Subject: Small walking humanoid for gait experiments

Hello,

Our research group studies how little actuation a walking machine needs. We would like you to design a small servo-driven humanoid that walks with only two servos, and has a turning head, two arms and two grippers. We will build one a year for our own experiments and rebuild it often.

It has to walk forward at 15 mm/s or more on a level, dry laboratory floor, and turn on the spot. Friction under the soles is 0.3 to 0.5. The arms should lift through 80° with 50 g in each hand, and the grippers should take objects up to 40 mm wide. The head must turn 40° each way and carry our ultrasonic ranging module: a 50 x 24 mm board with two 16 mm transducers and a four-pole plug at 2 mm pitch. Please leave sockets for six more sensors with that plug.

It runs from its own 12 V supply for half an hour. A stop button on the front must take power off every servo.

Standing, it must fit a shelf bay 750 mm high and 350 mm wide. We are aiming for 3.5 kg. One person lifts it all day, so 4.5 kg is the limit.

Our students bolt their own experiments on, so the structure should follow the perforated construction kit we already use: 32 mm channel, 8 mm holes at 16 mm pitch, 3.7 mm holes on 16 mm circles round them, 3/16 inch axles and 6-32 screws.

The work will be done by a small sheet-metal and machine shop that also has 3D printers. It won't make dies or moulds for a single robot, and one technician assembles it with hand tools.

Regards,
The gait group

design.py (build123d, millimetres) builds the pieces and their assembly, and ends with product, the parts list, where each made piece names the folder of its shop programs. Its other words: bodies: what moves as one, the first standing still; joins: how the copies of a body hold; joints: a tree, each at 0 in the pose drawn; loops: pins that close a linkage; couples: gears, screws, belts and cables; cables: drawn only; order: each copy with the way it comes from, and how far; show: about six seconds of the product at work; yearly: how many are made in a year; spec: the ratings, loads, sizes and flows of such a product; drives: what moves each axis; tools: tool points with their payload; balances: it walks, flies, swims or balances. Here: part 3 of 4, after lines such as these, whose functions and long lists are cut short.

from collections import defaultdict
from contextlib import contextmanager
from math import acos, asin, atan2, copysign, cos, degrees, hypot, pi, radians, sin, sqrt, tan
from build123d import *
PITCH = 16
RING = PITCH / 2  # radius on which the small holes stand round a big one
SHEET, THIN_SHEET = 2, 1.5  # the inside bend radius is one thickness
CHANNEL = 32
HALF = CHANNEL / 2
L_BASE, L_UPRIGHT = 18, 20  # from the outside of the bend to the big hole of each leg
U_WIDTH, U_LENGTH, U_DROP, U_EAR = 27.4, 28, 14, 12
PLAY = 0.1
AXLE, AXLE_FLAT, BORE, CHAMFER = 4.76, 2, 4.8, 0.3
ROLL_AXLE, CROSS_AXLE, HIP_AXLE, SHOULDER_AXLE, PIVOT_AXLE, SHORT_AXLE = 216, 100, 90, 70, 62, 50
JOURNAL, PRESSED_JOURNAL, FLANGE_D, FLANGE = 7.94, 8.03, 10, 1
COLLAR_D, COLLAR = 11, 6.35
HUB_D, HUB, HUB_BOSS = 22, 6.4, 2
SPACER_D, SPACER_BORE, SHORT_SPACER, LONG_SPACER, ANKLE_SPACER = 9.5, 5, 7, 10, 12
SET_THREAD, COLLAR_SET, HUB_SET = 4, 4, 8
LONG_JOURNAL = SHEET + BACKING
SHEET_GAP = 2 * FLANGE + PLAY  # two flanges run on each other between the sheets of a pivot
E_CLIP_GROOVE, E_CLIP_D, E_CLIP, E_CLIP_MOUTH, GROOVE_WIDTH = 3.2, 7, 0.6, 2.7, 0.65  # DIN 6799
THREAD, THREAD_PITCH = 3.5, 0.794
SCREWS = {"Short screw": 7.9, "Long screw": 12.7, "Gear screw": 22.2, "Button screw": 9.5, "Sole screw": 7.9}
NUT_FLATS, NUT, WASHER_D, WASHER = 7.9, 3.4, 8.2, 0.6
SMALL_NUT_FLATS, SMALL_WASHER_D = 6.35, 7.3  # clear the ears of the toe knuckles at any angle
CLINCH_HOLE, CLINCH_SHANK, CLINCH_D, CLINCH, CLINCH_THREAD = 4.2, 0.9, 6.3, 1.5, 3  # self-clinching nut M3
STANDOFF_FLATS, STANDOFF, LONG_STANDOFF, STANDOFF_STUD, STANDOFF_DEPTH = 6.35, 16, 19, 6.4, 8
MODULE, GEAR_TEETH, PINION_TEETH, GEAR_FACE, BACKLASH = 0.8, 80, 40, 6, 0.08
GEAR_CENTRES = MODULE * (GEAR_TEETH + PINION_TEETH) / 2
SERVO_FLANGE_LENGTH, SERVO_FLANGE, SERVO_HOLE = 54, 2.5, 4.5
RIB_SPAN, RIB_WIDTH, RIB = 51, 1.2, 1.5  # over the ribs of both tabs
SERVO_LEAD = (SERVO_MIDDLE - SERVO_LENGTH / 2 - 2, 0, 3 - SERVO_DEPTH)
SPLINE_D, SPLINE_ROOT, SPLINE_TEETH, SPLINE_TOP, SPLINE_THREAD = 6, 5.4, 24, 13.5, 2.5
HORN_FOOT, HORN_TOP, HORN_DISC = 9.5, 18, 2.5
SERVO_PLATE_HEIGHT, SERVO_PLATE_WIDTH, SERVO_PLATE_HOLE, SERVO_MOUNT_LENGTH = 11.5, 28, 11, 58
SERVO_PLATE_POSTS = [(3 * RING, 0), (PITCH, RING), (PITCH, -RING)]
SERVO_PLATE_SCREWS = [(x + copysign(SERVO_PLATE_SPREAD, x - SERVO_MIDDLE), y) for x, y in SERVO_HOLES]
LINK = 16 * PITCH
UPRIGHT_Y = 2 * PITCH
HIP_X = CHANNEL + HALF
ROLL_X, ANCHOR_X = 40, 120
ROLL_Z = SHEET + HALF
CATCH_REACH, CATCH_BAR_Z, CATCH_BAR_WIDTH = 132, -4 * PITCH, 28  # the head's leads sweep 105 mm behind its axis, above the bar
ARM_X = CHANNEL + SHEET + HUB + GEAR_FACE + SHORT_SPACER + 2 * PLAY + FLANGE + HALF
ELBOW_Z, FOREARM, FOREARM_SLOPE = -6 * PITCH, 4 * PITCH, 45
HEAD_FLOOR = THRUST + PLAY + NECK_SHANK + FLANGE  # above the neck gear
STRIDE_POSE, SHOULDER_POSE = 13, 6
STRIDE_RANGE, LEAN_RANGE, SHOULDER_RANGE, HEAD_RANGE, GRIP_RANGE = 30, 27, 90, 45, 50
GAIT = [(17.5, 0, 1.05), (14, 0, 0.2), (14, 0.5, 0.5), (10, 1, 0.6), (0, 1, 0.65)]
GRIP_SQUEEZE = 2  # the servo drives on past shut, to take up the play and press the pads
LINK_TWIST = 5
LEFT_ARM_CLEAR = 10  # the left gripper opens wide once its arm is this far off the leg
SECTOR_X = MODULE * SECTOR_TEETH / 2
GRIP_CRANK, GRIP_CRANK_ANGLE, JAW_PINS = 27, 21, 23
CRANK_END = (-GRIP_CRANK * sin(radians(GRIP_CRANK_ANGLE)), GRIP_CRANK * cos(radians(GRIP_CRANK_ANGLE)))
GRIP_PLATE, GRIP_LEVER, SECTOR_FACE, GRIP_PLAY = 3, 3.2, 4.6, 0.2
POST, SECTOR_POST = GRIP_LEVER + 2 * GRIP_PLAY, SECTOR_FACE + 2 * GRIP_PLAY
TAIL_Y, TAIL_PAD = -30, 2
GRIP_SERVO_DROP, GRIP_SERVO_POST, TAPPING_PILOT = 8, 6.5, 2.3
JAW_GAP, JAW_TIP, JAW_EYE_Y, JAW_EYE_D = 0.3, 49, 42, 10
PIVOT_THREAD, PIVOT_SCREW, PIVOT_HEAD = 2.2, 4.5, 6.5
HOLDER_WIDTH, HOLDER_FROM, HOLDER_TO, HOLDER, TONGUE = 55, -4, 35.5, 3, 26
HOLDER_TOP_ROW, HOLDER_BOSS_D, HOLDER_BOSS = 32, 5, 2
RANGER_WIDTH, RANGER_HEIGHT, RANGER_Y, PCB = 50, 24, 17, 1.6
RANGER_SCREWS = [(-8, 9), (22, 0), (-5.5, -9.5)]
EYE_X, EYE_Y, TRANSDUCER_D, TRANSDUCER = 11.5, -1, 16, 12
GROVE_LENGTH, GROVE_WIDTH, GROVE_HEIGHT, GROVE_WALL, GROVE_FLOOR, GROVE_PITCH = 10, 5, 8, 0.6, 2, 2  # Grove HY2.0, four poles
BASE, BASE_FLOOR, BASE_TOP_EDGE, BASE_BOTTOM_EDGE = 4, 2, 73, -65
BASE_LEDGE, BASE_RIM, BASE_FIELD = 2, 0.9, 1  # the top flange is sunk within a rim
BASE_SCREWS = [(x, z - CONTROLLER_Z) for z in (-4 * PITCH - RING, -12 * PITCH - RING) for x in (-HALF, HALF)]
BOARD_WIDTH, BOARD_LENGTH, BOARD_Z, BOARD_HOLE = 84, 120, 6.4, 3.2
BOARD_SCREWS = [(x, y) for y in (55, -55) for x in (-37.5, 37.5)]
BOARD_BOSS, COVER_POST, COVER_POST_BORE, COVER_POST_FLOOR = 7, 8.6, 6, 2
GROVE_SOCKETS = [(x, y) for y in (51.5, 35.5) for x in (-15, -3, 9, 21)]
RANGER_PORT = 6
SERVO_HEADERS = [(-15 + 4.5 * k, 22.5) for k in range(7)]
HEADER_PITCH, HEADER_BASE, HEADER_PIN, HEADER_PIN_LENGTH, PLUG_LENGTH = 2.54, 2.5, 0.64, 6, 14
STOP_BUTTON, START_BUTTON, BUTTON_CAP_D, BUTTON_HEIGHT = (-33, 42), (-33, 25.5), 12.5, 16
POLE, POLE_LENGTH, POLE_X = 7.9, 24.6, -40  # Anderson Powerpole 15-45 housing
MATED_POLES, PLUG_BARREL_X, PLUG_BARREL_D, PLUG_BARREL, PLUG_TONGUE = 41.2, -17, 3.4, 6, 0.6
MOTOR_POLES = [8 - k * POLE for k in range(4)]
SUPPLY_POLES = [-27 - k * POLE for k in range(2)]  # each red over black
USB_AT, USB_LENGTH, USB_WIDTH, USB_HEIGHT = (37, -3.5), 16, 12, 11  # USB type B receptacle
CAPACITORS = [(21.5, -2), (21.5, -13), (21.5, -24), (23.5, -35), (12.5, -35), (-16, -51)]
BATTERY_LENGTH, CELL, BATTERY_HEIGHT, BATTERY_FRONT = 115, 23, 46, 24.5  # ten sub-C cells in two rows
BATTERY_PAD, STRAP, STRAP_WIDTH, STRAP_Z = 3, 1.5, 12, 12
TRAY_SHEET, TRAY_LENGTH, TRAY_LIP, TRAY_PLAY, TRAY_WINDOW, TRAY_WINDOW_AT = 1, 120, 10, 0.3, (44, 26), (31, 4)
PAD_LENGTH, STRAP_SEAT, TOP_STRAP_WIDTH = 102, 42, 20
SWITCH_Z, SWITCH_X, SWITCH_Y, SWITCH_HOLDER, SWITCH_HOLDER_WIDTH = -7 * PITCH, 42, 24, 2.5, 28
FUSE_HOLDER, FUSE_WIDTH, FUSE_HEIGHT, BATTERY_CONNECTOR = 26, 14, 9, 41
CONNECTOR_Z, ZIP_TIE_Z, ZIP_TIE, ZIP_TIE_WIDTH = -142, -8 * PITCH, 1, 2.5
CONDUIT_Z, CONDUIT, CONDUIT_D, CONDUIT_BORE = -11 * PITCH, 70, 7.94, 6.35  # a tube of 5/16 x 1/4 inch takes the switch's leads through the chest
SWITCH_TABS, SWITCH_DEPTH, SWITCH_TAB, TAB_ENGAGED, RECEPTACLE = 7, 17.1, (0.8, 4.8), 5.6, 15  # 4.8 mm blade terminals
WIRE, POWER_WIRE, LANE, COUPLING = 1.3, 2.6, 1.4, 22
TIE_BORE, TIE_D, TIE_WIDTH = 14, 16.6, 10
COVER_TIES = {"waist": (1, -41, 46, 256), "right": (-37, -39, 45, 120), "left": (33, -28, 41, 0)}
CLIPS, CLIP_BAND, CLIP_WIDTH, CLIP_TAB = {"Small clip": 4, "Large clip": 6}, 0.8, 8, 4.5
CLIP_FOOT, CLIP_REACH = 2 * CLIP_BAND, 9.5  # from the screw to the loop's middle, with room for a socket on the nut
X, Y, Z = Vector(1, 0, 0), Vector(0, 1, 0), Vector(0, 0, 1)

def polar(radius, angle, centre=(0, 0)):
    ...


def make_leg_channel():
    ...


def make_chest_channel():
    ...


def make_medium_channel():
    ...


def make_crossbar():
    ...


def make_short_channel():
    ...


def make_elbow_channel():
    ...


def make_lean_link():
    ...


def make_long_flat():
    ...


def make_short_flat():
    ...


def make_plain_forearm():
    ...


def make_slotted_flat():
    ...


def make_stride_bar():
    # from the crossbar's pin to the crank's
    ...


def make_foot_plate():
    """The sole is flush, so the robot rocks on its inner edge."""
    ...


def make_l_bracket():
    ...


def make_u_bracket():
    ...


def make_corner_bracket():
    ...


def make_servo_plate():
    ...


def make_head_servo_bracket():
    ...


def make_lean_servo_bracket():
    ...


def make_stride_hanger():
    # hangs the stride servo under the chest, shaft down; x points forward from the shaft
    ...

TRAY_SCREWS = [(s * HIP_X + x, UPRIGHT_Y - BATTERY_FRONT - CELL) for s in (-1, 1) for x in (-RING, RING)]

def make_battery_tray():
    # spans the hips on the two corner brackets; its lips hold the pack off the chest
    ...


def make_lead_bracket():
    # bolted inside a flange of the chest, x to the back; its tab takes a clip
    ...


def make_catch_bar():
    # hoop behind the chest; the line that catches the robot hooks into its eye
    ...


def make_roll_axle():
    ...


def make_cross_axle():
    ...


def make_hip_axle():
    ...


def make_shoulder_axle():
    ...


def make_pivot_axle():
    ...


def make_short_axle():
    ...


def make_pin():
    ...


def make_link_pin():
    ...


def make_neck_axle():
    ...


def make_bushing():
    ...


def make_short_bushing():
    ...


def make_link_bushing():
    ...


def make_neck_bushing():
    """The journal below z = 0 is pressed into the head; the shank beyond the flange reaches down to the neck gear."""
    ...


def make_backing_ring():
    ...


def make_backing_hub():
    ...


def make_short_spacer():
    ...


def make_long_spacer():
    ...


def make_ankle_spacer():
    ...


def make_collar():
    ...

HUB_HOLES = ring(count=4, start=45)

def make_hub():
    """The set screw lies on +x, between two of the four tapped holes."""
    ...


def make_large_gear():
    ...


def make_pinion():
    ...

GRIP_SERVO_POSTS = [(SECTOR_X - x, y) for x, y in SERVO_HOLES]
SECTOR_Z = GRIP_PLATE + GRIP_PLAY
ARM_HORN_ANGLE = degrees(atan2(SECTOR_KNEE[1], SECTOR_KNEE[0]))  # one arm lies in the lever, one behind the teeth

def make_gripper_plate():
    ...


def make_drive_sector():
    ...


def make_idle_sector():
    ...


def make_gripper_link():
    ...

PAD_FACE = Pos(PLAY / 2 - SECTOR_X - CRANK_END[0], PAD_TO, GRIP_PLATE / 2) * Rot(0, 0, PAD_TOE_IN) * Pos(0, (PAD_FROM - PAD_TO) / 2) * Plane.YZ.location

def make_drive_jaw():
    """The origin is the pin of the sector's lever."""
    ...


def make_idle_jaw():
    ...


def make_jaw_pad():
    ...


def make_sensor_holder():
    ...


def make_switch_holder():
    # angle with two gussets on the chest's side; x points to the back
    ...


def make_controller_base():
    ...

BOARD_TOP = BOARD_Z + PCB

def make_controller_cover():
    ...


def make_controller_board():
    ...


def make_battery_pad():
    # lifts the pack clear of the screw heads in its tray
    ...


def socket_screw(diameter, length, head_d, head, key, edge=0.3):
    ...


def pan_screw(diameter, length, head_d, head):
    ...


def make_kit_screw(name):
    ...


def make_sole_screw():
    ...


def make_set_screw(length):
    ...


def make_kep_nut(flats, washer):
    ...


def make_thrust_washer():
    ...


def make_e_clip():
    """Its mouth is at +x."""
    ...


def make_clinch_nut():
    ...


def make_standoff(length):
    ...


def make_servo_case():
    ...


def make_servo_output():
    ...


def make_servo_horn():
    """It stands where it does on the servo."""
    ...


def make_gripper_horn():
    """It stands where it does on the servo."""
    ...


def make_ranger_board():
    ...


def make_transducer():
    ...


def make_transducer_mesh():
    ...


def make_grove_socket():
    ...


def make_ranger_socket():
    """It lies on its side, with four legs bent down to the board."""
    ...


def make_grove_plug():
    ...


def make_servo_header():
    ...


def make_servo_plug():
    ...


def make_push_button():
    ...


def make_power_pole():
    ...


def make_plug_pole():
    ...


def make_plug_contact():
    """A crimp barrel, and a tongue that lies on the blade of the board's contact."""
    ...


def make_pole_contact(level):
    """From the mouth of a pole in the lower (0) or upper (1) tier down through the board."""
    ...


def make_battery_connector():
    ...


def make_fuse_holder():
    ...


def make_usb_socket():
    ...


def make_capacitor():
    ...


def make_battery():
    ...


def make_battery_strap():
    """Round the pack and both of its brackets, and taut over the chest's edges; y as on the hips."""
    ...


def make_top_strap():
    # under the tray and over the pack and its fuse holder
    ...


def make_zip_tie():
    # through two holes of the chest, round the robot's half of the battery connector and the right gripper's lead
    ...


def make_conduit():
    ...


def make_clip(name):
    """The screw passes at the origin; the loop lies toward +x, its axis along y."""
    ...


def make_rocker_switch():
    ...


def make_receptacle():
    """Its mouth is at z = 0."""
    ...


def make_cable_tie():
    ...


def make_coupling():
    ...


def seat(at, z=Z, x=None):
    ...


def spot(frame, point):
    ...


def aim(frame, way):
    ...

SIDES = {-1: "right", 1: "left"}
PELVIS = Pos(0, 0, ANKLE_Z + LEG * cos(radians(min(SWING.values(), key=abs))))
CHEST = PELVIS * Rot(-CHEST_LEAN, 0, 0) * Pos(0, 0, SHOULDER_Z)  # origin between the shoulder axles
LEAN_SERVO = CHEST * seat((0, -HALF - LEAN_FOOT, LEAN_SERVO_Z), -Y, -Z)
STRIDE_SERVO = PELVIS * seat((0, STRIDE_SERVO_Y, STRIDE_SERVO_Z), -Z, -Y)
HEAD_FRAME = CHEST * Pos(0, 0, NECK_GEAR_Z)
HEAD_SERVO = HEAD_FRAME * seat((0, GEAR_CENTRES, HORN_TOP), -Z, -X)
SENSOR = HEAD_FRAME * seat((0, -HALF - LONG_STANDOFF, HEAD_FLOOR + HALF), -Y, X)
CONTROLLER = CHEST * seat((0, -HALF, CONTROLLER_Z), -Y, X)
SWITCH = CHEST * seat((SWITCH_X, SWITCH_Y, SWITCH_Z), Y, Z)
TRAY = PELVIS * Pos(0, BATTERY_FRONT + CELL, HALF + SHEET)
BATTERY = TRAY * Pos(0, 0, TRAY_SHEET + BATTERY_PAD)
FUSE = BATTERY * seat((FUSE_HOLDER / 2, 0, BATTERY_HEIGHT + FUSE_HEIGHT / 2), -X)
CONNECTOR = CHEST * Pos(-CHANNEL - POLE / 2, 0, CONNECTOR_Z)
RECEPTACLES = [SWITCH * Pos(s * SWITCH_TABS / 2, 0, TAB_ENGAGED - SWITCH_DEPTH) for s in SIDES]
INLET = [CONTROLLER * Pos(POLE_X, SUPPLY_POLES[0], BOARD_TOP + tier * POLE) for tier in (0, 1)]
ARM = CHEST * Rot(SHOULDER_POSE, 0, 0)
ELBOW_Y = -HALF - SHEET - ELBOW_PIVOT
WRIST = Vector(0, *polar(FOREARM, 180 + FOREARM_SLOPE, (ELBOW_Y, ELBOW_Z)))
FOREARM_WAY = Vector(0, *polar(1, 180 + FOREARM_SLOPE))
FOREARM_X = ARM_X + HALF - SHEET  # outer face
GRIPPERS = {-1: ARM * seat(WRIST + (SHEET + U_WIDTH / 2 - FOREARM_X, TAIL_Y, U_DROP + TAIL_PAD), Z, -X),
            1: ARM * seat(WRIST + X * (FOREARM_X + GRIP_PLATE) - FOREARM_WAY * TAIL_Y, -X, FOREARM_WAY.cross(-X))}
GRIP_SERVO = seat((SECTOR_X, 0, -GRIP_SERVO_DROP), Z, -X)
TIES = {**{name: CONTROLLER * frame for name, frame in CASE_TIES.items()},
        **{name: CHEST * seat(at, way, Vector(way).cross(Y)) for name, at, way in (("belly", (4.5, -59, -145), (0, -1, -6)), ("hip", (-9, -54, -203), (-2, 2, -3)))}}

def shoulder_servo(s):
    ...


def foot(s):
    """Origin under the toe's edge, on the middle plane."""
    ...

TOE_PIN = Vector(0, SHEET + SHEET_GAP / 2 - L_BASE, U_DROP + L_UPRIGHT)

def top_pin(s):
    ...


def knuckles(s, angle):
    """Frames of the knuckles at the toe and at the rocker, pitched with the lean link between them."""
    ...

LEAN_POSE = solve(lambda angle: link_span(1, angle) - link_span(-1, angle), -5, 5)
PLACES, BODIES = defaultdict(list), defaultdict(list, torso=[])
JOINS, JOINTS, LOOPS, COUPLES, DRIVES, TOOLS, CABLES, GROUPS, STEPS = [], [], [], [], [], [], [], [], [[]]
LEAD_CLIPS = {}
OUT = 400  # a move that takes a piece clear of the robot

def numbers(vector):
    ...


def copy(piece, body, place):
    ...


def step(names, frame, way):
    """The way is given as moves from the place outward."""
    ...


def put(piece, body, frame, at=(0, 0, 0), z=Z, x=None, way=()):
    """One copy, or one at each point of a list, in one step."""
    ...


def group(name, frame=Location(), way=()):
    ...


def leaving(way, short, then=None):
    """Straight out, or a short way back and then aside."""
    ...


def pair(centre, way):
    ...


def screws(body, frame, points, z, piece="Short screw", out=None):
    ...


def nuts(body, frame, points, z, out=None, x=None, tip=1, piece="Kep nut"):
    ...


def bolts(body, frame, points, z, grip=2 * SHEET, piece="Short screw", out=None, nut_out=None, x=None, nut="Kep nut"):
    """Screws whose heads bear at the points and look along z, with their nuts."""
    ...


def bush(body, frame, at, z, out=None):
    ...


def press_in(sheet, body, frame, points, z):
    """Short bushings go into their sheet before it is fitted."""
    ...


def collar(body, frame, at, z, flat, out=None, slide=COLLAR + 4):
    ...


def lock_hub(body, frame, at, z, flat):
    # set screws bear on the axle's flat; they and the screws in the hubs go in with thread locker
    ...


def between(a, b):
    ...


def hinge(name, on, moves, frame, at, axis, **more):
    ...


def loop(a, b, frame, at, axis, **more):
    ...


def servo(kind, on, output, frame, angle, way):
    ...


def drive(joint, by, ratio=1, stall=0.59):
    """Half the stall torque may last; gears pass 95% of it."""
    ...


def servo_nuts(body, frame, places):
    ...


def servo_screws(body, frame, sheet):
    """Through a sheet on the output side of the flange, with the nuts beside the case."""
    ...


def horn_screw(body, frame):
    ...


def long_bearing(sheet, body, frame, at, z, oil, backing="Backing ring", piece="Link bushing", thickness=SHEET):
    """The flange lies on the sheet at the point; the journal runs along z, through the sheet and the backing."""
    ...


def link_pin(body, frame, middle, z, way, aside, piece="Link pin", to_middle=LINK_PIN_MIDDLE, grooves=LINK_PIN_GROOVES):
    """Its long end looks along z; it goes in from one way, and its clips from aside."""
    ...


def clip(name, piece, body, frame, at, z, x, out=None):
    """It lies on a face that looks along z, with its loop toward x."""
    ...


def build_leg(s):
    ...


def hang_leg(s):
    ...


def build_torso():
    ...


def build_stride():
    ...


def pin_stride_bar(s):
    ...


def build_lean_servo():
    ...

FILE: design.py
def build_lean_link(s):
    side, (toe, top) = SIDES[s], knuckles(s, LEAN_POSE)
    link, low, high, sole, face = f"{side} lean link", f"{side} toe knuckle", f"{side} top knuckle", f"{side} foot", Y * (SHEET_GAP / 2)
    eye, rise = f"{side} link eye", spot(toe.inverse(), spot(top, top_pin(s))) - TOE_PIN
    along = Vector(rise.X, 0, rise.Z).normalized()
    with group(link, Location(), [-Y * OUT]):
        strip = put("Lean link", link, toe, TOE_PIN + face + along * (LINK / 2), Y, along)
        long_bearing(strip, eye, toe, TOE_PIN + face, Y, along)
        long_bearing(strip, link, top, top_pin(s) + face, Y, Z, "Backing hub")
        with group(low, toe, [-Y * OUT]):
            bracket = put("L bracket", low, toe, (0, 0, U_DROP), Z, -Y)
            put("U bracket", low, toe, (0, 0, U_DROP), -Z, Y, way=[-Z * OUT])
            bolts(low, toe, pair((0, 0, U_DROP + SHEET), Y), Z, SHEET + THIN_SHEET)
            long_bearing(bracket, low, toe, TOE_PIN - face, -Y, Z)
        link_pin(low, toe, TOE_PIN, -Y, -Y, Z)
        with group(high, top, [-Y * OUT]):
            bracket = put("L bracket", high, top, (s * L_BASE, L_UPRIGHT, 0), -Y, -s * X)
            long_bearing(bracket, high, top, top_pin(s) - face, -Y, Z, "Backing hub")
            long_bearing(bracket, high, top, (0, 0, 0), s * X, between(Z, -Y))
        link_pin(high, top, top_pin(s), -Y, -Y, Z)
    link_pin("rocker", top, -s * X * (SHEET_GAP / 2), -s * X, s * X, -Y)
    anchor = foot(s) * Pos(s * ANCHOR_X, HALF, ROLL_Z)
    for z in (-X, X):
        bush(sole, anchor, z * HALF, z, -Y)
    put("Short axle", sole, anchor, -X * (SHORT_AXLE / 2), X, between(Z, -Y), way=[s * X * OUT])
    for z in (-X, X):
        collar(sole, anchor, z * (HALF + FLANGE + PLAY), z, between(Z, -Y), -Y)
    hinge(f"{side} rocker pin", "rocker", high, top, (0, 0, 0), X)
    hinge(f"{side} link top", high, link, top, top_pin(s), Y)
    # rocker and foot are not parallel: at full lean and stride the strip twists by 4 degrees over its length (15 MPa); the twist stands at its lower eye
    hinge(f"{side} link twist", link, eye, toe, TOE_PIN + face + Y * (SHEET / 2), along, range=[-LINK_TWIST, LINK_TWIST], flexes=strip)
    hinge(f"{side} link bottom", eye, low, toe, TOE_PIN, Y)
    for ear in SIDES:
        loop(sole, low, toe, X * (ear * (U_WIDTH - THIN_SHEET) / 2), X)

# ---------------------------------------------------------------- arms
def build_gripper(s):
    side, at, arm = SIDES[s], GRIPPERS[s], f"{SIDES[s]} arm"
    up, down, end = [Z * OUT], [-Z * OUT], Vector(*CRANK_END)
    put("Gripper plate", arm, at)
    by = servo("Servo", arm, f"{side} drive sector", at * GRIP_SERVO, 180 + ARM_HORN_ANGLE, down)
    put("Servo tapping screw", arm, at, [(x, y, -GRIP_SERVO_DROP - SERVO_FLANGE) for x, y in GRIP_SERVO_POSTS], -Z, way=down)
    put("Gripper horn", f"{side} drive sector", at * GRIP_SERVO * Rot(0, 0, 180 + ARM_HORN_ANGLE), way=up)
    sectors = {}
    for hand, name in ((1, "drive"), (-1, "idle")):
        lever, jaw, link = (f"{side} {name} {part}" for part in ("sector", "jaw", "link"))
        pivot, outer = X * (hand * SECTOR_X), X * (hand * (SECTOR_X + JAW_PINS))
        reach = Vector(hand * end.X, end.Y)
        sectors[name] = put(f"{name.title()} sector", lever, at, pivot + Z * SECTOR_Z, way=up)
        with group(jaw, at, down):
            finger = put(f"{name.title()} jaw", jaw, at, pivot + reach)
            face, inward = (Vector(hand * v.X, v.Y, v.Z) for v in (PAD_FACE.position, aim(PAD_FACE, Z)))
            JOINS.append([put("Jaw pad", jaw, at, pivot + reach + face, inward, inward.cross(Z), way=[-inward * OUT]), finger, "glue"])
        for z, way in ((SECTOR_Z, up), (-GRIP_PLAY - GRIP_LEVER, down)):
            put("Gripper link", link, at, outer + Z * (z if hand > 0 else z + GRIP_LEVER), Z * hand, X * hand, way=way)
        for body, sector_posts, link_post in ((arm, [pivot] * (hand < 0), outer), (jaw, [pivot + reach], outer + reach)):
            put("Pivot screw", body, at, [link_post + Z * (GRIP_PLATE + POST)] + [p + Z * (GRIP_PLATE + SECTOR_POST) for p in sector_posts], way=up)
            put("Pivot screw", body, at, link_post - Z * POST, -Z, way=down)
        if hand > 0:
            put("Sector screw", lever, at, pivot + Z * (SECTOR_Z + SECTOR_FACE), way=up)
            hinge(f"{side} grip", arm, lever, at, pivot, -Z, range=[-GRIP_SQUEEZE, GRIP_RANGE], **({"after": {"left shoulder": LEFT_ARM_CLEAR}} if s > 0 else {}))
        else:
            hinge(f"{side} idle sector", arm, lever, at, pivot, -Z)
        hinge(f"{side} {name} jaw", lever, jaw, at, pivot + reach, Z)
        hinge(f"{side} {name} link", arm, link, at, outer, Z)
        loop(link, jaw, at, outer + reach, Z)
    COUPLES.append({"follows": f"{side} idle sector", "drive": f"{side} grip", "ratio": -1, "between": [sectors["idle"], sectors["drive"]]})
    drive(f"{side} grip", by)
    TOOLS.append({"on": f"Gripper plate-{len(PLACES['Gripper plate'])}", "at": numbers(spot(at, (0, end.Y + JAW_EYE_Y, GRIP_PLATE / 2))), "payload_kg": 0.05})


def build_arm(s, wheel):
    side, outward, mount = SIDES[s], s * X, shoulder_servo(s)
    arm, shaft, middle = f"{side} arm", f"{side} pinion", ARM * Pos(s * ARM_X, 0, 0)
    ratio = GEAR_TEETH / PINION_TEETH
    phase = -s * (180 / PINION_TEETH + ratio * SHOULDER_POSE)
    turned, flat = mount * Rot(0, 0, phase), between(X, Y)
    face = SERVO_PLATE_HEIGHT + LONG_STANDOFF  # the arm's outer flange, from the servo
    posts = [SERVO_PLATE_POSTS[0], (PITCH, -s * RING)]
    pinion_z = face + CHANNEL + FLANGE + SHORT_SPACER + 2 * PLAY
    put("Short spacer", "torso", CHEST, outward * (ARM_X - HALF - FLANGE - PLAY - SHORT_SPACER), outward, way=[outward * OUT])
    with group(arm, ARM, [outward * OUT]):
        upper = put("Medium channel", arm, middle, (0, -HALF, -2 * PITCH), Y, -Z)
        # the pinion's axle runs in the servo and in one bushing beside the pinion; it passes the outer flange freely, and its hub ends 4 mm short of it
        press_in(upper, arm, middle, [outward * HALF], outward)
        press_in(upper, arm, middle, [-outward * HALF - Z * drop for drop in (0, GEAR_CENTRES)], -outward)
        put("Long flat", arm, middle, (0, -HALF, -4 * PITCH), -Y, -Z, way=[-Y * OUT])
        for name, z in (("shoulder", -2 * PITCH + RING), ("elbow", -4 * PITCH - RING)):
            if s < 0:
                clip(name, "Small clip", arm, middle, (0, SHEET - HALF, z), Y, -outward)
            bolts(arm, middle, [(0, -HALF - SHEET, z)], -Y, *((2 * SHEET + CLIP_FOOT, "Long screw") if s < 0 else ()))
        put("Elbow channel", arm, middle, (0, -HALF - SHEET, ELBOW_Z), -Y, Z, way=[-Y * OUT])
        bolts(arm, middle, pair((0, -HALF - 2 * SHEET, ELBOW_Z), Z), -Y)
        with group(f"{side} shoulder servo", mount, [-Z * OUT]):
            put("Servo plate", arm, mount, (0, 0, SERVO_PLATE_HEIGHT), -Z)
            put("Long standoff", arm, mount, [(x, y, face) for x, y in posts], -Z, way=[Z * OUT])
            screws(arm, mount, [(x, y, SERVO_PLATE_HEIGHT - THIN_SHEET) for x, y in posts], -Z)
            by = servo("Servo", arm, shaft, mount, phase, [-Z * OUT])
            screws(arm, mount, [(x, y, THIN_SHEET) for x, y in SERVO_PLATE_SCREWS], Z)
            with group(f"{side} shoulder horn", mount, [Z * OUT]):
                put("Servo horn", shaft, turned)
                put("Hub", shaft, turned, (0, 0, HORN_TOP), Z, -flat, way=[Z * OUT])
                screws(shaft, turned, pair((0, 0, HORN_TOP - HORN_DISC), Y), -Z)
            horn_screw(shaft, turned)
        # the axle goes in first and pilots the servo, which floats in its plate until the nuts are on
        put("Pivot axle", shaft, turned, (0, 0, HORN_TOP + PLAY), Z, -flat, way=[Z * OUT])
        lock_hub(shaft, turned, (0, 0, HORN_TOP), Z, -flat)
        nuts(arm, mount, [(x, y, face + SHEET) for x, y in posts], Z, aim(mount.inverse(), aim(ARM, Y)), tip=1.5)
        servo_nuts(arm, mount, SERVO_PLATE_SCREWS)
        with group(f"{side} pinion", mount, [Z * OUT]):
            put("Hub", shaft, turned, (0, 0, pinion_z - HUB), Z, -flat)
            pinion = put("Pinion", shaft, turned, (0, 0, pinion_z), way=[Z * OUT])
            screws(shaft, turned, pair((0, 0, pinion_z + GEAR_FACE), X), Z, "Long screw")
        lock_hub(shaft, turned, (0, 0, pinion_z - HUB), Z, -flat)
        # forearm and gripper
        elbow = Vector(0, ELBOW_Y, ELBOW_Z)
        put("Long flat" if s < 0 else "Plain forearm", arm, ARM, (elbow + WRIST) / 2 + outward * FOREARM_X, -outward, FOREARM_WAY, way=[FOREARM_WAY * OUT])
        bolts(arm, ARM, pair(elbow + outward * (FOREARM_X + SHEET), FOREARM_WAY), outward, nut_out=-Z)
        if s < 0:
            put("U bracket", arm, ARM, WRIST + (SHEET + U_WIDTH / 2 - FOREARM_X, 0, U_DROP), -Z, Y, way=[-Y * OUT])
            high, low = pair(WRIST + outward * FOREARM_X, FOREARM_WAY)
            clip("wrist", "Small clip", arm, ARM, high, outward, X.cross(FOREARM_WAY))
            bolts(arm, ARM, [high + outward * CLIP_FOOT], outward, CLIP_FOOT + SHEET + THIN_SHEET, "Long screw", nut_out=-Z)
            bolts(arm, ARM, [low], outward, SHEET + THIN_SHEET, nut_out=-Z)
        with group(f"{side} gripper", GRIPPERS[s], [Z * 1, Y * OUT] if s < 0 else [-Z * OUT]):
            build_gripper(s)
        if s < 0:
            bolts(arm, GRIPPERS[s], pair((0, TAIL_Y, GRIP_PLATE), Y), Z, GRIP_PLATE + TAIL_PAD + THIN_SHEET, "Long screw")
        else:
            bolts(arm, GRIPPERS[s], pair((0, TAIL_Y, GRIP_PLATE + SHEET), Y), Z, SHEET + GRIP_PLATE + TAIL_PAD, "Long screw")
    collar("torso", CHEST * seat(outward * (ARM_X + HALF + FLANGE + PLAY), outward, Z), (0, 0, 0), Z, between(X, Y))
    hinge(f"{side} shoulder", "torso", arm, middle, (0, 0, 0), -X, range=[0, SHOULDER_RANGE])
    hinge(f"{side} shoulder servo", arm, shaft, middle, (0, 0, -GEAR_CENTRES), -X)
    COUPLES.append({"follows": f"{side} shoulder servo", "drive": f"{side} shoulder", "ratio": ratio, "between": [pinion, wheel], "planet": True})
    drive(f"{side} shoulder", by, ratio)


# ---------------------------------------------------------------- head
def build_head(wheel):
    at, ratio, middle = HEAD_FRAME, GEAR_TEETH / PINION_TEETH, HEAD_FLOOR + HALF
    phase = 180 / PINION_TEETH
    turned, top = HEAD_SERVO * Rot(0, 0, phase), HEAD_FLOOR + LONG_JOURNAL
    put("Thrust washer", "torso", at, way=[Z * OUT])
    with group("head", at, [Z * OUT]):
        # 19 mm of bronze on the round of the axle: 2.3 MPa when the head is held against its servo
        long_bearing(put("Medium channel", "head", at, (0, 0, HEAD_FLOOR)), "head", at, (0, 0, HEAD_FLOOR), Z, X, piece="Neck bushing")
        for piece, z in (("Long standoff", -Y), ("Standoff", Y)):
            put(piece, "head", at, pair(z * HALF + Z * middle, X), z, way=[z * OUT])
            nuts("head", at, pair(z * (HALF - SHEET) + Z * middle, X), -z, Z, tip=1.5)
        put("Head servo bracket", "head", at, (0, HALF + STANDOFF, HORN_TOP), Y, -X, way=[Y * OUT])
        screws("head", at, pair((0, HALF + STANDOFF + SHEET, middle), X), Y)
        by = servo("Servo", "head", "head pinion", HEAD_SERVO, phase, leaving(-Z, RIB + PLAY, aim(HEAD_SERVO.inverse(), aim(at, Y))))
        servo_screws("head", HEAD_SERVO, SHEET)
        with group("head pinion", HEAD_SERVO, [Z * OUT]):
            put("Servo horn", "head pinion", turned)
            pinion = put("Pinion", "head pinion", turned, (0, 0, HORN_TOP), way=[Z * OUT])
            put("Hub", "head pinion", turned, (0, 0, HORN_TOP + GEAR_FACE + HUB), -Z, between(X, Y), way=[Z * OUT])
            screws("head pinion", turned, pair((0, 0, HORN_TOP - HORN_DISC), Y), -Z, "Long screw")
        horn_screw("head pinion", turned)
        # two standoffs carry a clip that keeps the leads off the gears
        x, z = 2 * PITCH - RING, middle
        for k in range(2):
            put("Long standoff", "head", at, (x, HALF + k * LONG_STANDOFF, z), Y, way=[Y * OUT])
        nuts("head", at, [(x, HALF - SHEET, z)], -Y, Z, tip=1.5)
        clip("head", "Large clip", "head", at, (x, HALF + 2 * LONG_STANDOFF, z), Y, X)
        screws("head", at, [(x, HALF + 2 * LONG_STANDOFF + CLIP_FOOT, z)], Y)
        put("Sensor holder", "head", SENSOR, way=[Z * OUT])
        screws("head", SENSOR, pair((0, 0, HOLDER), X), Z)
        board = SENSOR * Pos(0, RANGER_Y, HOLDER + HOLDER_BOSS)
        socket = board * seat((0, RANGER_HEIGHT / 2 - GROVE_HEIGHT, PCB + GROVE_WIDTH / 2), Y, -Z)
        eyes = [board * Pos(s * EYE_X, EYE_Y, PCB) for s in SIDES]
        step([copy("Ranger board", "head", board), copy("Ranger socket", "head", socket), *[copy("Transducer", "head", eye) for eye in eyes],
              *[copy("Transducer mesh", "head", eye * Pos(0, 0, TRANSDUCER - 2)) for eye in eyes]], SENSOR, [Z * OUT])
        put("Ranger screw", "head", board, [(x, y, PCB) for x, y in RANGER_SCREWS], way=[Z * OUT])
        JOINS.append([put("Grove plug", "head", socket, (0, 0, GROVE_FLOOR), way=[Z * OUT]), "Ranger socket-1", "press"])
    collar("torso", at, (0, 0, top + PLAY), Z, X)
    hinge("head", "torso", "head", at, (0, 0, 0), Z, range=[-HEAD_RANGE, HEAD_RANGE])
    hinge("head servo", "head", "head pinion", at, (0, GEAR_CENTRES, 0), Z)
    COUPLES.append({"follows": "head servo", "drive": "head", "ratio": ratio, "between": [pinion, wheel], "planet": True})
    drive("head", by, ratio)
    return socket


# ---------------------------------------------------------------- controller and supply
def build_mounts():
    """The controller's base and the battery's tray go on while their nuts can be reached."""
    put("Controller base", "torso", CONTROLLER, way=[Z * OUT])
    bolts("torso", CONTROLLER, [(x, y, BASE - BASE_FIELD) for x, y in BASE_SCREWS[:2]], Z, BASE - BASE_FIELD + SHEET, "Long screw")
    bolts("torso", CONTROLLER, [(x, y, BASE_FLOOR) for x, y in BASE_SCREWS[2:]], Z, piece="Button screw")
    brackets = [put("Corner bracket", "torso", PELVIS, (s * HIP_X, UPRIGHT_Y, HALF), Z, s * X, way=[Y * OUT]) for s in SIDES]
    tray = put("Battery tray", "torso", TRAY, way=[Y * OUT])
    put("Button screw", "torso", TRAY, [(x, y, TRAY_SHEET) for x, y in TRAY_SCREWS], way=leaving(Z, TRAY_LIP + SCREWS["Button screw"], Y))
    nuts("torso", TRAY, [(x, y, -2 * SHEET) for x, y in TRAY_SCREWS], -Z, Y, Y, SCREWS["Button screw"] - TRAY_SHEET - 2 * SHEET - NUT + 0.5)
    return tray, brackets


def build_catch_bar():
    """It goes on when the nuts inside the chest are tight."""
    with group("catch bar", CHEST, [Y * OUT]):
        bar = put("Catch bar", "torso", CHEST, (0, CATCH_REACH, CATCH_BAR_Z), -Y, Z)
        for s in SIDES:
            inside = pair((s * (CHANNEL - 2 * SHEET), 0, CATCH_BAR_Z), Z)
            JOINS.extend([nut, bar, "press"] for nut in put("Clinch nut", "torso", CHEST, inside, -s * X, way=leaving(-s * X, SHEET, Z)))
    for s in SIDES:
        put("Bracket screw", "torso", CHEST, pair((s * CHANNEL, 0, CATCH_BAR_Z), Z), s * X, way=[s * X * OUT])


def build_electrics():
    at, top, forward = CONTROLLER, CONTROLLER * Pos(0, 0, BOARD_TOP), [Z * OUT]
    with group("controller board", at, forward):
        board = put("Controller board", "torso", at, (0, 0, BOARD_Z))
        soldered = {"Grove socket": GROVE_SOCKETS, "Servo header": SERVO_HEADERS, "Stop button": [STOP_BUTTON], "Start button": [START_BUTTON],
                    "USB socket": [USB_AT], "Capacitor": CAPACITORS}
        for piece, places in soldered.items():
            JOINS.extend([name, board, "solder"] for name in put(piece, "torso", top, places, way=forward))
        pairs = [[(y, 0) for y in MOTOR_POLES[k:k + 2]] for k in (0, 2)] + [[(y, 1), (y, 0)] for y in SUPPLY_POLES]
        housings = {}
        for poles in pairs:
            contacts = [copy("Long pole contact" if level else "Pole contact", "torso", top * Pos(POLE_X, y)) for y, level in poles]
            for colour, (y, level) in zip(("Red", "Black"), poles):
                housings[y, level] = copy(f"{colour} pole", "torso", top * Pos(POLE_X, y, level * POLE))
            step([housings[pole] for pole in poles] + contacts, top, forward)
            JOINS.extend([contact, board, "solder"] for contact in contacts)
    put("Controller cover", "torso", at, way=forward)
    put("Cover screw", "torso", top, [(x, y, COVER_POST_FLOOR) for x, y in BOARD_SCREWS], way=forward)
    for k, plug in enumerate(put("Servo plug", "torso", top, [(x, y, HEADER_BASE) for x, y in SERVO_HEADERS], way=forward)):
        JOINS.append([plug, f"Servo header-{k + 1}", "press"])
    JOINS.append([put("Grove plug", "torso", top, (*GROVE_SOCKETS[RANGER_PORT], GROVE_FLOOR), way=forward), f"Grove socket-{RANGER_PORT + 1}", "press"])
    plug = [copy(f"{colour} plug", "torso", frame) for colour, frame in zip(("Black", "Red"), INLET)]
    step(plug + [copy("Plug contact", "torso", frame) for frame in INLET], at, [-X * OUT])
    JOINS.extend([name, housings[SUPPLY_POLES[0], level], "press"] for level, name in enumerate(plug))


def tie(piece, frame, *round_them):
    name = copy(piece, "torso", frame)
    STEPS[-1].append({"put": [name], "in_place": "tied"})
    JOINS.extend([name, other, "tie"] for other in round_them)


def build_battery(tray, brackets):
    JOINS.append([put("Battery pad", "torso", TRAY, (0, 0, TRAY_SHEET), way=leaving(Z, TRAY_LIP, Y)), tray, "glue"])
    battery = put("Battery", "torso", BATTERY, way=leaving(Z, TRAY_LIP - TRAY_SHEET - BATTERY_PAD + 1, Y))
    fuse = put("Fuse holder", "torso", FUSE, way=[X * OUT])
    tie("Top strap", TRAY * seat(-X * (TOP_STRAP_WIDTH / 2), X), battery, fuse, tray)
    tie("Battery strap", PELVIS * Pos(0, 0, HALF + STRAP_Z), battery, *brackets)
    connector = put("Battery connector", "torso", CONNECTOR, way=leaving(-X, PLAY, Y))
    tie("Zip tie", CHEST * seat((-CHANNEL, 0, ZIP_TIE_Z - ZIP_TIE_WIDTH / 2), Z, Y), connector, "Chest channel-1")


def build_switch():
    holder = put("Switch holder", "torso", CHEST, (CHANNEL, 0, SWITCH_Z), X, Y, way=[X * OUT])
    bolts("torso", CHEST, pair((CHANNEL + SWITCH_HOLDER, 0, SWITCH_Z), Z), X, SWITCH_HOLDER + SHEET, nut_out=Y)
    switch = put("Power switch", "torso", SWITCH, way=[Z * OUT])
    JOINS.append([switch, holder, "snap"])
    JOINS.extend([put("Blade receptacle", "torso", frame, way=[-Z * OUT]), switch, "press"] for frame in RECEPTACLES)


# ---------------------------------------------------------------- wiring; points are given from the shoulder axles
def via(body, *points):
    return [(body, spot(CHEST, point), None, None) for point in points]


def tied(tie, lane=0):
    return [("torso", spot(TIES[tie], X * (lane * LANE)), aim(TIES[tie], Z), None)]


def through(body, frame, length, way, shift=(0, 0)):
    """Both mouths of a clip or tube whose axis is the frame's z; the wires lie in a row along its x."""
    axis = aim(frame, Z) * copysign(1, aim(frame, Z).dot(aim(CHEST, way)))
    return [(body, spot(frame, shift) + axis * (end * length / 2), axis, aim(frame, X)) for end in (-1, 1)]


def clipped(name, way, layer=0):
    return through(*LEAD_CLIPS[name], CLIP_WIDTH, way, (0, layer * WIRE / 2))


def lead(colours, start, route, end, diameter=WIRE):
    """Wires side by side. Each end is (body, frame, pitch): they leave along the frame's z, in a row along its y."""
    stations = [(start[0], start[1].position, aim(start[1], Z), None), *route, (end[0], end[1].position, -aim(end[1], Z), None)]
    wires, before, across = [[] for _ in colours], stations[0][2], aim(start[1], Y)
    for k, (body, at, way, held) in enumerate(stations):
        if way is None:
            way = between((at - stations[k - 1][1]).normalized(), (stations[k + 1][1] - at).normalized())
        across -= (way + before) * (across.dot(way) / (1 + way.dot(before)))
        if held is not None:
            across = held * copysign(1, held.dot(across))
        beside, before = across * (start[2] if (at - stations[0][1]).length < PLUG_LENGTH else diameter), way
        if k == len(stations) - 1:
            beside = aim(end[1], Y) * copysign(end[2], aim(end[1], Y).dot(across))
        for n, wire in enumerate(wires):
            wire.append([body, numbers(at + beside * (n - (len(wires) - 1) / 2)), numbers(way)])
    CABLES.extend({"d": diameter, "finish": f"{colour} plastic", "through": wire} for colour, wire in zip(colours, wires))


def servo_plug(k):
    return "torso", CONTROLLER * Pos(*SERVO_HEADERS[k], BOARD_TOP + HEADER_BASE + HEADER_PIN_LENGTH), HEADER_PITCH


def grommet(body, frame):
    return body, frame * seat(SERVO_LEAD, -X, Z), WIRE


def coupling(piece, at, toward):
    """A piece that hangs in a lead; gives its near and its far end."""
    frame = CHEST * seat(at, Vector(toward) - at, (Vector(toward) - at).cross(Y).cross(Vector(toward) - at))
    step([copy(piece, "torso", frame)], CHEST, [-Y * OUT])
    return ("torso", frame * Rot(0, 180, 0), HEADER_PITCH), ("torso", frame * Pos(0, 0, COUPLING), HEADER_PITCH)


def coil(centre, axis, first, turns, radius, advance=5):
    """Spare length for the shoulder's swing."""
    return [spot(seat(centre, axis), (*polar(radius, first + 90 * k), advance * k / 4)) for k in range(round(4 * turns) + 1)]


def wire_servos():
    colours = ("black", "red", "yellow")
    fans = [[("torso", spot(servo_plug(k)[1], Z * (PLUG_LENGTH - HEADER_PIN_LENGTH)), aim(CONTROLLER, Z), None)]
            + via("torso", (0.8 * x + 0.9, -51, -122), (0.45 * x + 2.5, -57, -132)) + tied("belly", k - 3.5) for k, (x, _) in enumerate(SERVO_HEADERS)]
    to_left = [via("torso", (5 + lane, -63, -166), (16, -62, -174 + lane)) + tied("left", lane) for lane in (-2, -1, 0)]
    # the shoulder servos' leads hang in free loops, long enough for the raised arms
    lead(colours, servo_plug(0), fans[0] + tied("waist", -1.5) + via("torso", (-9, -65, -193), (-25, -63, -192)) + tied("right", -1)
         + via("torso", (-47, -57, -167), (-66, -43, -157), (-78, -22, -164), (-92, 10, -158), (-108, 20, -126)) + via("right arm", (-125, 15, -89), (-140, 7, -71)),
         grommet("right arm", shoulder_servo(-1)))
    # the right gripper's lead goes up the chest, crosses to the arm behind the shoulder's axis and is clipped down the arm
    lead(colours, servo_plug(1), fans[1] + tied("waist", -0.5) + tied("hip", -1) + via("torso", (-19, -54, -211), (-27, -60, -201)) + tied("right", 1)
         + via("torso", (-45, -59, -173), (-53, -52, -176), (-54, -40, -185), (-50, -14, -188), (-48, 7, -182), (-44, 8, -156))
         + through("torso", CHEST * seat((-CHANNEL - POLE - WIRE / 2, 0, ZIP_TIE_Z), Z, Y), ZIP_TIE_WIDTH, Z)
         + via("torso", (-45, 6, -112), (-47, 34, -88), (-45, 59, -58)) + clipped("right back", Z) + via("torso", (-49, 56, -18), (-58, 43, -26), (-63, 28, -40))
         + via("right arm", (-63, 9, -21), (-63, -2, -12)) + clipped("shoulder", -Z) + clipped("elbow", -Z)
         + via("right arm", (-66, 5, -100), (-80, -2, -121), (-90, -30, -127)) + clipped("wrist", -Z)
         + via("right arm", (-94, -69, -159), (-107, -83, -168), (-104, -91, -170)),
         grommet("right arm", GRIPPERS[-1] * GRIP_SERVO))
    lead(colours, servo_plug(2), fans[2] + tied("waist", 0.5) + tied("hip", 0)
         + via("torso", (-17, -44, -220), (-18, -30, -245), (-18, -24, -277), (-18, 0, -285), (-17, 46, -283), (-11, 59, -278), (-2, 56, -276)), grommet("torso", STRIDE_SERVO))
    lead(colours, servo_plug(4), fans[4] + tied("waist", 1.5) + tied("hip", 1) + via("torso", (-12, -42, -213), (-7, -31, -212), (-1, -24, -218)), grommet("torso", LEAN_SERVO))
    near, far = coupling("Black coupling", (49, -58, -178), (67, -60, -198))
    lead(colours, servo_plug(3), fans[3] + to_left[0], near)
    # the left gripper's extension is a heat-set curly lead: it stretches with the arm and draws itself up again
    curls = [(76, -64, -211), (84, -70, -225), *coil((85, -68, -236), Y, 0, 0.75, 7.5), *coil((101, -63, -235), Y, -90, 0.75, 7), (101, -57, -222), (111, -56, -213),
             (108, -57, -198), *coil((111, -57, -174), Y, 180, 2.25, 7), (121, -44, -173), (122, -45, -188), (122, -56, -194)]
    lead(colours, far, via("left arm", *curls), grommet("left arm", GRIPPERS[1] * GRIP_SERVO))
    lead(colours, servo_plug(5), fans[5] + to_left[1] + via("torso", (58, -47, -172), (80, -10, -175), (95, 10, -153), (106, 14, -111))
         + via("left arm", (118, 9, -83), (131, 6, -74), (141, 7, -68)), grommet("left arm", shoulder_servo(1)))
    # the head's two leads are clipped on the chest and on the head, and bow backward between the clips with 137 mm for a span of 134 at most
    near, far = coupling("Grey coupling", (47, -53, -168), (57, -37, -159))
    lead(colours, servo_plug(6), fans[6] + via("torso", (7, -62, -163), (16, -61, -171)) + tied("left", 0), near)
    lead(colours, far, via("torso", (57, -22, -151)) + through("torso", TIES["side"], TIE_WIDTH, Z, (0, -2)) + via("torso", (51, -11, -112), (51, 14, -95), (50, 48, -70))
         + clipped("left back", Z, -1) + via("head", (26, 91, 28)) + clipped("head", Z, -1) + via("head", (29, 55, 106), (20, 48, 110)),
         grommet("head", HEAD_SERVO))


def wire_ranger():
    x, y = GROVE_SOCKETS[RANGER_PORT]
    top = Pos(0, 0, GROVE_FLOOR + GROVE_HEIGHT)
    route = (via("torso", (x, -46, -108), (x + 4, -55, -126)) + tied("belly", 3.5) + via("torso", (14, -60, -160), (23, -59, -167)) + tied("left", 1.5)
             + via("torso", (43, -52, -163), (49, -38, -162), (50, -22, -152)) + through("torso", TIES["side"], TIE_WIDTH, Z, (0, -3.5))
             + via("torso", (48, -11, -112), (50, 12, -91), (48, 50, -71)) + clipped("left back", Z, 1) + via("head", (40, 92, 26)) + clipped("head", Z, 1)
             + via("head", (30, 51, 106), (25, 33, 110), (15, 8, 125), (6, -20, 135), (1, -38, 134)))
    lead(("yellow", "white", "red", "black"), ("torso", CONTROLLER * Pos(x, y, BOARD_TOP) * top, GROVE_PITCH), route, ("head", RANGER_SOCKET * top, GROVE_PITCH))


def wire_supply():
    plus, minus = [("torso", BATTERY * Pos(k * CELL, side * CELL / 2, BATTERY_HEIGHT), 0) for k, side in ((2, 1), (-1, -1))]
    fuse_in, fuse_out = ("torso", FUSE * Rot(0, 180, 0), 0), ("torso", FUSE * Pos(0, 0, FUSE_HOLDER), 0)
    (black_out, red_out), (black_in, red_in) = [[("torso", CONNECTOR * seat((0, s * POLE / 2, z), way), 0) for s in SIDES] for z, way in ((0, -Z), (BATTERY_CONNECTOR, Z))]
    lower, upper = [("torso", frame * seat(-Z * RECEPTACLE, -Z), 0) for frame in RECEPTACLES]
    black_plug, red_plug = [("torso", frame * seat((PLUG_BARREL_X - PLUG_BARREL, 0, POLE / 2), -X), 0) for frame in INLET]
    there, back = [through("torso", CHEST * seat((0, s * POWER_WIRE / 2, CONDUIT_Z), X), CONDUIT, s * X) for s in (1, -1)]
    for colour, start, route, end in (
            ("red", plus, via("torso", (38, 49, -139)), fuse_in),
            ("red", fuse_out, via("torso", (-23, 40, -141), (-39, 35, -112), (-42, 15, -90)), red_in),
            ("black", minus, via("torso", (-27, 29, -138), (-40, 25, -105), (-40, 17, -85), (-42, 1, -88)), black_in),
            ("red", red_out, via("torso", (-43, 4, -156), (-45, 2, -169)) + there + via("torso", (47, 2, -166), (43, -2, -144), (42, -12, -124)), lower),
            ("red", upper, via("torso", (41, -12, -117), (39, -3, -139), (46, -4, -167)) + back + via("torso", (-58, -6, -176), (-80, -15, -168), (-82, -31, -168)), red_plug),
            ("black", black_out, via("torso", (-45, -5, -156), (-77, -6, -164), (-81, -23, -167)), black_plug)):
        lead([colour], start, route, end, POWER_WIRE)


with group("right leg"):
    build_leg(-1)
with group("body", way=[X * OUT]):
    GEARS = build_torso()
    build_switch()
    build_lean_servo()
    build_stride()
    MOUNTS = build_mounts()
    build_catch_bar()
hang_leg(-1)
with group("left leg", way=[X * OUT]):
    build_leg(1)
hang_leg(1)
for hand in SIDES:
    pin_stride_bar(hand)
    build_lean_link(hand)
build_electrics()
build_battery(*MOUNTS)
for hand in SIDES:
    build_arm(hand, GEARS[hand])
RANGER_SOCKET = build_head(GEARS[0])
wire_servos()
wire_ranger()
wire_supply()
for name, frame in TIES.items():
    tie("Cable tie", frame, *{"side": ["Controller base-1"], **dict.fromkeys(COVER_TIES, ["Controller cover-1"])}.get(name, []))

if __name__ == "__main__":
    def copies(name, piece):
        return [place * piece for place in PLACES[name]]

    assembly = Compound(children=[
        *copies("Leg channel", make_leg_channel()),  # Leg channel
        *copies("Chest channel", make_chest_channel()),  # Chest channel
        *copies("Medium channel", make_medium_channel()),  # Medium channel
        *copies("Crossbar", make_crossbar()),  # Crossbar
        *copies("Short channel", make_short_channel()),  # Short channel
        *copies("Elbow channel", make_elbow_channel()),  # Elbow channel
        *copies("Lean link", make_lean_link()),  # Lean link
        *copies("Long flat", make_long_flat()),  # Long flat
        *copies("Short flat", make_short_flat()),  # Short flat
        *copies("Plain forearm", make_plain_forearm()),  # Plain forearm
        *copies("Slotted flat", make_slotted_flat()),  # Slotted flat
        *copies("Stride bar", make_stride_bar()),  # Stride bar
        *copies("Foot plate", make_foot_plate()),  # Foot plate
        *copies("L bracket", make_l_bracket()),  # L bracket
        *copies("U bracket", make_u_bracket()),  # U bracket
        *copies("Corner bracket", make_corner_bracket()),  # Corner bracket
        *copies("Servo plate", make_servo_plate()),  # Servo plate
        *copies("Head servo bracket", make_head_servo_bracket()),  # Head servo bracket
        *copies("Lean servo bracket", make_lean_servo_bracket()),  # Lean servo bracket
        *copies("Stride hanger", make_stride_hanger()),  # Stride hanger
        *copies("Battery tray", make_battery_tray()),  # Battery tray
        *copies("Lead bracket", make_lead_bracket()),  # Lead bracket
        *copies("Catch bar", make_catch_bar()),  # Catch bar
        *copies("Roll axle", make_roll_axle()),  # Roll axle
        *copies("Cross axle", make_cross_axle()),  # Cross axle

        *copies("Hip axle", make_hip_axle()),  # Hip axle
        *copies("Shoulder axle", make_shoulder_axle()),  # Shoulder axle
        *copies("Pivot axle", make_pivot_axle()),  # Pivot axle
        *copies("Short axle", make_short_axle()),  # Short axle
        *copies("Pin", make_pin()),  # Pin
        *copies("Link pin", make_link_pin()),  # Link pin
        *copies("Neck axle", make_neck_axle()),  # Neck axle
        *copies("Gripper plate", make_gripper_plate()),  # Gripper plate
        *copies("Drive sector", make_drive_sector()),  # Drive sector
        *copies("Idle sector", make_idle_sector()),  # Idle sector
        *copies("Gripper link", make_gripper_link()),  # Gripper link
        *copies("Drive jaw", make_drive_jaw()),  # Drive jaw
        *copies("Idle jaw", make_idle_jaw()),  # Idle jaw
        *copies("Jaw pad", make_jaw_pad()),  # Jaw pad
        *copies("Sensor holder", make_sensor_holder()),  # Sensor holder
        *copies("Switch holder", make_switch_holder()),  # Switch holder
        *copies("Controller base", make_controller_base()),  # Controller base
        *copies("Bushing", make_bushing()),  # Bushing
        *copies("Short bushing", make_short_bushing()),  # Short bushing
        *copies("Link bushing", make_link_bushing()),  # Link bushing
        *copies("Neck bushing", make_neck_bushing()),  # Neck bushing
        *copies("Backing ring", make_backing_ring()),  # Backing ring
        *copies("Backing hub", make_backing_hub()),  # Backing hub
        *copies("Short spacer", make_short_spacer()),  # Short spacer
        *copies("Long spacer", make_long_spacer()),  # Long spacer
        *copies("Ankle spacer", make_ankle_spacer()),  # Ankle spacer
        *copies("Large gear", make_large_gear()),  # Large gear
        *copies("Pinion", make_pinion()),  # Pinion
        *copies("Hub", make_hub()),  # Hub
        *copies("Collar", make_collar()),  # Collar
        *copies("Controller cover", make_controller_cover()),  # Controller cover
        *copies("Controller board", make_controller_board()),  # Controller board
        *copies("Battery pad", make_battery_pad()),  # Battery pad
        *copies("Short screw", make_kit_screw("Short screw")),  # Short screw
        *copies("Long screw", make_kit_screw("Long screw")),  # Long screw
        *copies("Gear screw", make_kit_screw("Gear screw")),  # Gear screw
        *copies("Button screw", make_kit_screw("Button screw")),  # Button screw
        *copies("Sole screw", make_sole_screw()),  # Sole screw
        *copies("Bracket screw", socket_screw(CLINCH_THREAD, 6, 5.5, 3, 2.5)),  # Bracket screw
        *copies("Kep nut", make_kep_nut(NUT_FLATS, WASHER_D)),  # Kep nut
        *copies("Small kep nut", make_kep_nut(SMALL_NUT_FLATS, SMALL_WASHER_D)),  # Small kep nut
        *copies("Thrust washer", make_thrust_washer()),  # Thrust washer
        *copies("E-clip", make_e_clip()),  # E-clip
        *copies("Clinch nut", make_clinch_nut()),  # Clinch nut
        *copies("Standoff", make_standoff(STANDOFF)),  # Standoff
        *copies("Long standoff", make_standoff(LONG_STANDOFF)),  # Long standoff
        *copies("Collar set screw", make_set_screw(COLLAR_SET)),  # Collar set screw
        *copies("Hub set screw", make_set_screw(HUB_SET)),  # Hub set screw
        *copies("Horn screw", socket_screw(SPLINE_THREAD, 6, 4.5, 2.5, 2)),  # Horn screw
        *copies("Servo tapping screw", pan_screw(2.9, 9.5, 5.5, 2.4)),  # Servo tapping screw
        *copies("Cover screw", pan_screw(2.9, 9.5, 5.5, 2.4)),  # Cover screw
        *copies("Ranger screw", pan_screw(PIVOT_THREAD, 6.5, 4.2, 1.8)),  # Ranger screw
        *copies("Pivot screw", pan_screw(PIVOT_THREAD, PIVOT_SCREW, PIVOT_HEAD, 1.8)),  # Pivot screw
        *copies("Sector screw", pan_screw(SPLINE_THREAD, 6, 5, 2.1)),  # Sector screw
        *copies("Servo case", make_servo_case()),  # Servo case
        *copies("Servo output", make_servo_output()),  # Servo output
        *copies("Lean servo case", make_servo_case()),  # Lean servo case
        *copies("Lean servo output", make_servo_output()),  # Lean servo output
        *copies("Stride servo case", make_servo_case()),  # Stride servo case
        *copies("Stride servo output", make_servo_output()),  # Stride servo output
        *copies("Servo horn", make_servo_horn()),  # Servo horn
        *copies("Gripper horn", make_gripper_horn()),  # Gripper horn
        *copies("Ranger board", make_ranger_board()),  # Ranger board
        *copies("Ranger socket", make_ranger_socket()),  # Ranger socket
        *copies("Transducer", make_transducer()),  # Transducer
        *copies("Transducer mesh", make_transducer_mesh()),  # Transducer mesh
        *copies("Grove socket", make_grove_socket()),  # Grove socket
        *copies("Grove plug", make_grove_plug()),  # Grove plug
        *copies("Servo header", make_servo_header()),  # Servo header
        *copies("Servo plug", make_servo_plug()),  # Servo plug
        *copies("Stop button", make_push_button()),  # Stop button
        *copies("Start button", make_push_button()),  # Start button
        *copies("USB socket", make_usb_socket()),  # USB socket
        *copies("Capacitor", make_capacitor()),  # Capacitor
        *copies("Red pole", make_power_pole()),  # Red pole
        *copies("Black pole", make_power_pole()),  # Black pole
        *copies("Pole contact", make_pole_contact(0)),  # Pole contact
        *copies("Long pole contact", make_pole_contact(1)),  # Long pole contact
        *copies("Red plug", make_plug_pole()),  # Red plug
        *copies("Black plug", make_plug_pole()),  # Black plug
        *copies("Plug contact", make_plug_contact()),  # Plug contact
        *copies("Battery connector", make_battery_connector()),  # Battery connector
        *copies("Fuse holder", make_fuse_holder()),  # Fuse holder
        *copies("Battery", make_battery()),  # Battery
        *copies("Battery strap", make_battery_strap()),  # Battery strap
        *copies("Top strap", make_top_strap()),  # Top strap
        *copies("Zip tie", make_zip_tie()),  # Zip tie
        *copies("Conduit", make_conduit()),  # Conduit
        *copies("Small clip", make_clip("Small clip")),  # Small clip
        *copies("Large clip", make_clip("Large clip")),  # Large clip
        *copies("Power switch", make_rocker_switch()),  # Power switch
        *copies("Blade receptacle", make_receptacle()),  # Blade receptacle
        *copies("Cable tie", make_cable_tie()),  # Cable tie
        *copies("Black coupling", make_coupling()),  # Black coupling
        *copies("Grey coupling", make_coupling()),  # Grey coupling
    ])


def made(name, material, finish, **more):
    return name, {"folder": name.lower().replace(" ", "_"), "material": material, "finish": finish, **more}


def thread(male, diameter, pitch, start, end):
    return {"male": male, "d": diameter, "pitch": pitch, "from": list(start), "to": list(end)}


def bought(name, what, material, finish, grams, *threads):
    return name, {"bought": what, "material": material, "finish": finish, "grams": grams, **({"threads": list(threads)} if threads else {})}


def kit_screw(name, what, grams):
    return bought(name, what, "steel", "zinc steel", grams, thread(True, THREAD, THREAD_PITCH, (0, 0, 0), (0, 0, -SCREWS[name])))


def standoff(name, length):
    return bought(name, f"hex standoff 6-32 x {length} male-female", "aluminium", "aluminium", 1.5, thread(True, THREAD, THREAD_PITCH, (0, 0, 0), (0, 0, -STANDOFF_STUD)),
                  thread(False, THREAD, THREAD_PITCH, (0, 0, length), (0, 0, length - STANDOFF_DEPTH)))


def servo_unit(kind, what, grams):
    return [bought(f"{kind} case", what, "PA6", "black plastic", grams - 1),
            bought(f"{kind} output", what, "steel", "brass", 1, thread(False, SPLINE_THREAD, 0.45, (0, 0, SPLINE_TOP), (0, 0, SPLINE_TOP - 7)))]


def half_step(side, start, end, while_pushing, while_returning):
    moves = [{"lean": side * lean, "stride": start + share * (end - start) - STRIDE_POSE} for lean, share, _ in GAIT]
    moves[0].update(while_pushing)
    moves[-1].update(while_returning)
    return [{"move": move, "seconds": seconds} for move, (_, _, seconds) in zip(moves, GAIT)]


SHEET_PIECES = ["Leg channel", "Chest channel", "Medium channel", "Short channel", "Elbow channel", "Lean link", "Long flat", "Short flat", "Plain forearm", "Slotted flat",
                "Foot plate", "L bracket", "U bracket", "Corner bracket", "Servo plate", "Head servo bracket", "Lean servo bracket", "Stride hanger", "Stride bar", "Crossbar", "Battery tray",
                "Lead bracket", "Catch bar"]
AXLES = ["Roll axle", "Cross axle", "Hip axle", "Shoulder axle", "Pivot axle", "Short axle", "Pin", "Link pin", "Neck axle"]
PRINTED = ["Gripper plate", "Drive sector", "Idle sector", "Gripper link", "Drive jaw", "Idle jaw", "Sensor holder", "Switch holder", "Controller base"]
RANGER = "Grove ultrasonic ranger module 5 V 40 kHz"
POWERPOLE = "Powerpole connector 30 A, bonded red and black pair with board contacts"
POWER_PLUG = "Powerpole plug 30 A, red over black, with crimp contacts"

product = {
    "name": "Two-servo walking biped with head, arms and grippers",
    "yearly": 1,
    "pieces": dict([
        *[made(name, "aluminium 5052-H32", "aluminium") for name in SHEET_PIECES],
        *[made(name, "alloy steel 42CrMo4", "steel") for name in AXLES],
        *[made(name, "PA12", "black plastic") for name in PRINTED],
        *[made(name, "sintered bronze", "bronze") for name in ("Short bushing", "Link bushing", "Neck bushing")],  # turned from oil-filled bar
        *[made(name, "aluminium 6061-T6", "aluminium") for name in ("Large gear", "Pinion", "Backing ring", "Backing hub")],
        made("Hub", "aluminium 6061-T6", "aluminium", threads=[thread(False, SET_THREAD, 0.7, (HUB_D / 2, 0, HUB / 2), (BORE / 2, 0, HUB / 2)),
                                                               *[thread(False, THREAD, THREAD_PITCH, (x, y, 0), (x, y, HUB)) for x, y in HUB_HOLES]]),
        made("Controller cover", "resin", "clear"),
        made("Controller board", "FR4", "#4a2444 plastic"),
        made("Battery pad", "foam", "black rubber"),
        made("Jaw pad", "rubber NBR", "black rubber"),
        bought("Bushing", "flanged oil-filled bronze bushing, 3/16 inch bore, 5/16 inch outside, 11 mm long", "sintered bronze", "bronze", 2.5),
        bought("Collar", "aluminium set collar, 3/16 inch bore, 11 x 6.35", "aluminium", "aluminium", 1.2,
               thread(False, SET_THREAD, 0.7, (COLLAR_D / 2, 0, COLLAR / 2), (BORE / 2, 0, COLLAR / 2))),
        *[bought(f"{name} spacer", f"nylon spacer {SPACER_D} x {SPACER_BORE} x {length}", "PA6", "white plastic", grams)
          for name, length, grams in (("Short", SHORT_SPACER, 0.4), ("Long", LONG_SPACER, 0.6), ("Ankle", ANKLE_SPACER, 0.7))],
        kit_screw("Short screw", "socket head cap screw 6-32 x 5/16", 1.0),
        kit_screw("Long screw", "socket head cap screw 6-32 x 1/2", 1.3),
        kit_screw("Gear screw", "socket head cap screw 6-32 x 7/8", 1.9),
        kit_screw("Button screw", "button head socket screw 6-32 x 3/8", 0.9),
        bought("Kep nut", "kep nut 6-32 with toothed washer", "steel", "zinc steel", 1.0, thread(False, THREAD, THREAD_PITCH, (0, 0, 0), (0, 0, NUT))),
        kit_screw("Sole screw", "flat trim head screw 6-32 x 5/16, 82 degrees, size 5 head", 0.7),
        bought("Small kep nut", "small-pattern kep nut 6-32, 1/4 inch across flats", "steel", "zinc steel", 0.7, thread(False, THREAD, THREAD_PITCH, (0, 0, 0), (0, 0, NUT))),
        ("Bracket screw", {"bought": "ISO4762 M3x6"}),
        ("Thrust washer", {"bought": "ISO7089 M5"}),
        ("E-clip", {"bought": f"DIN6799 {E_CLIP_GROOVE}"}),
        ("Clinch nut", {"bought": "CLINCH M3"}),
        standoff("Standoff", STANDOFF),
        standoff("Long standoff", LONG_STANDOFF),
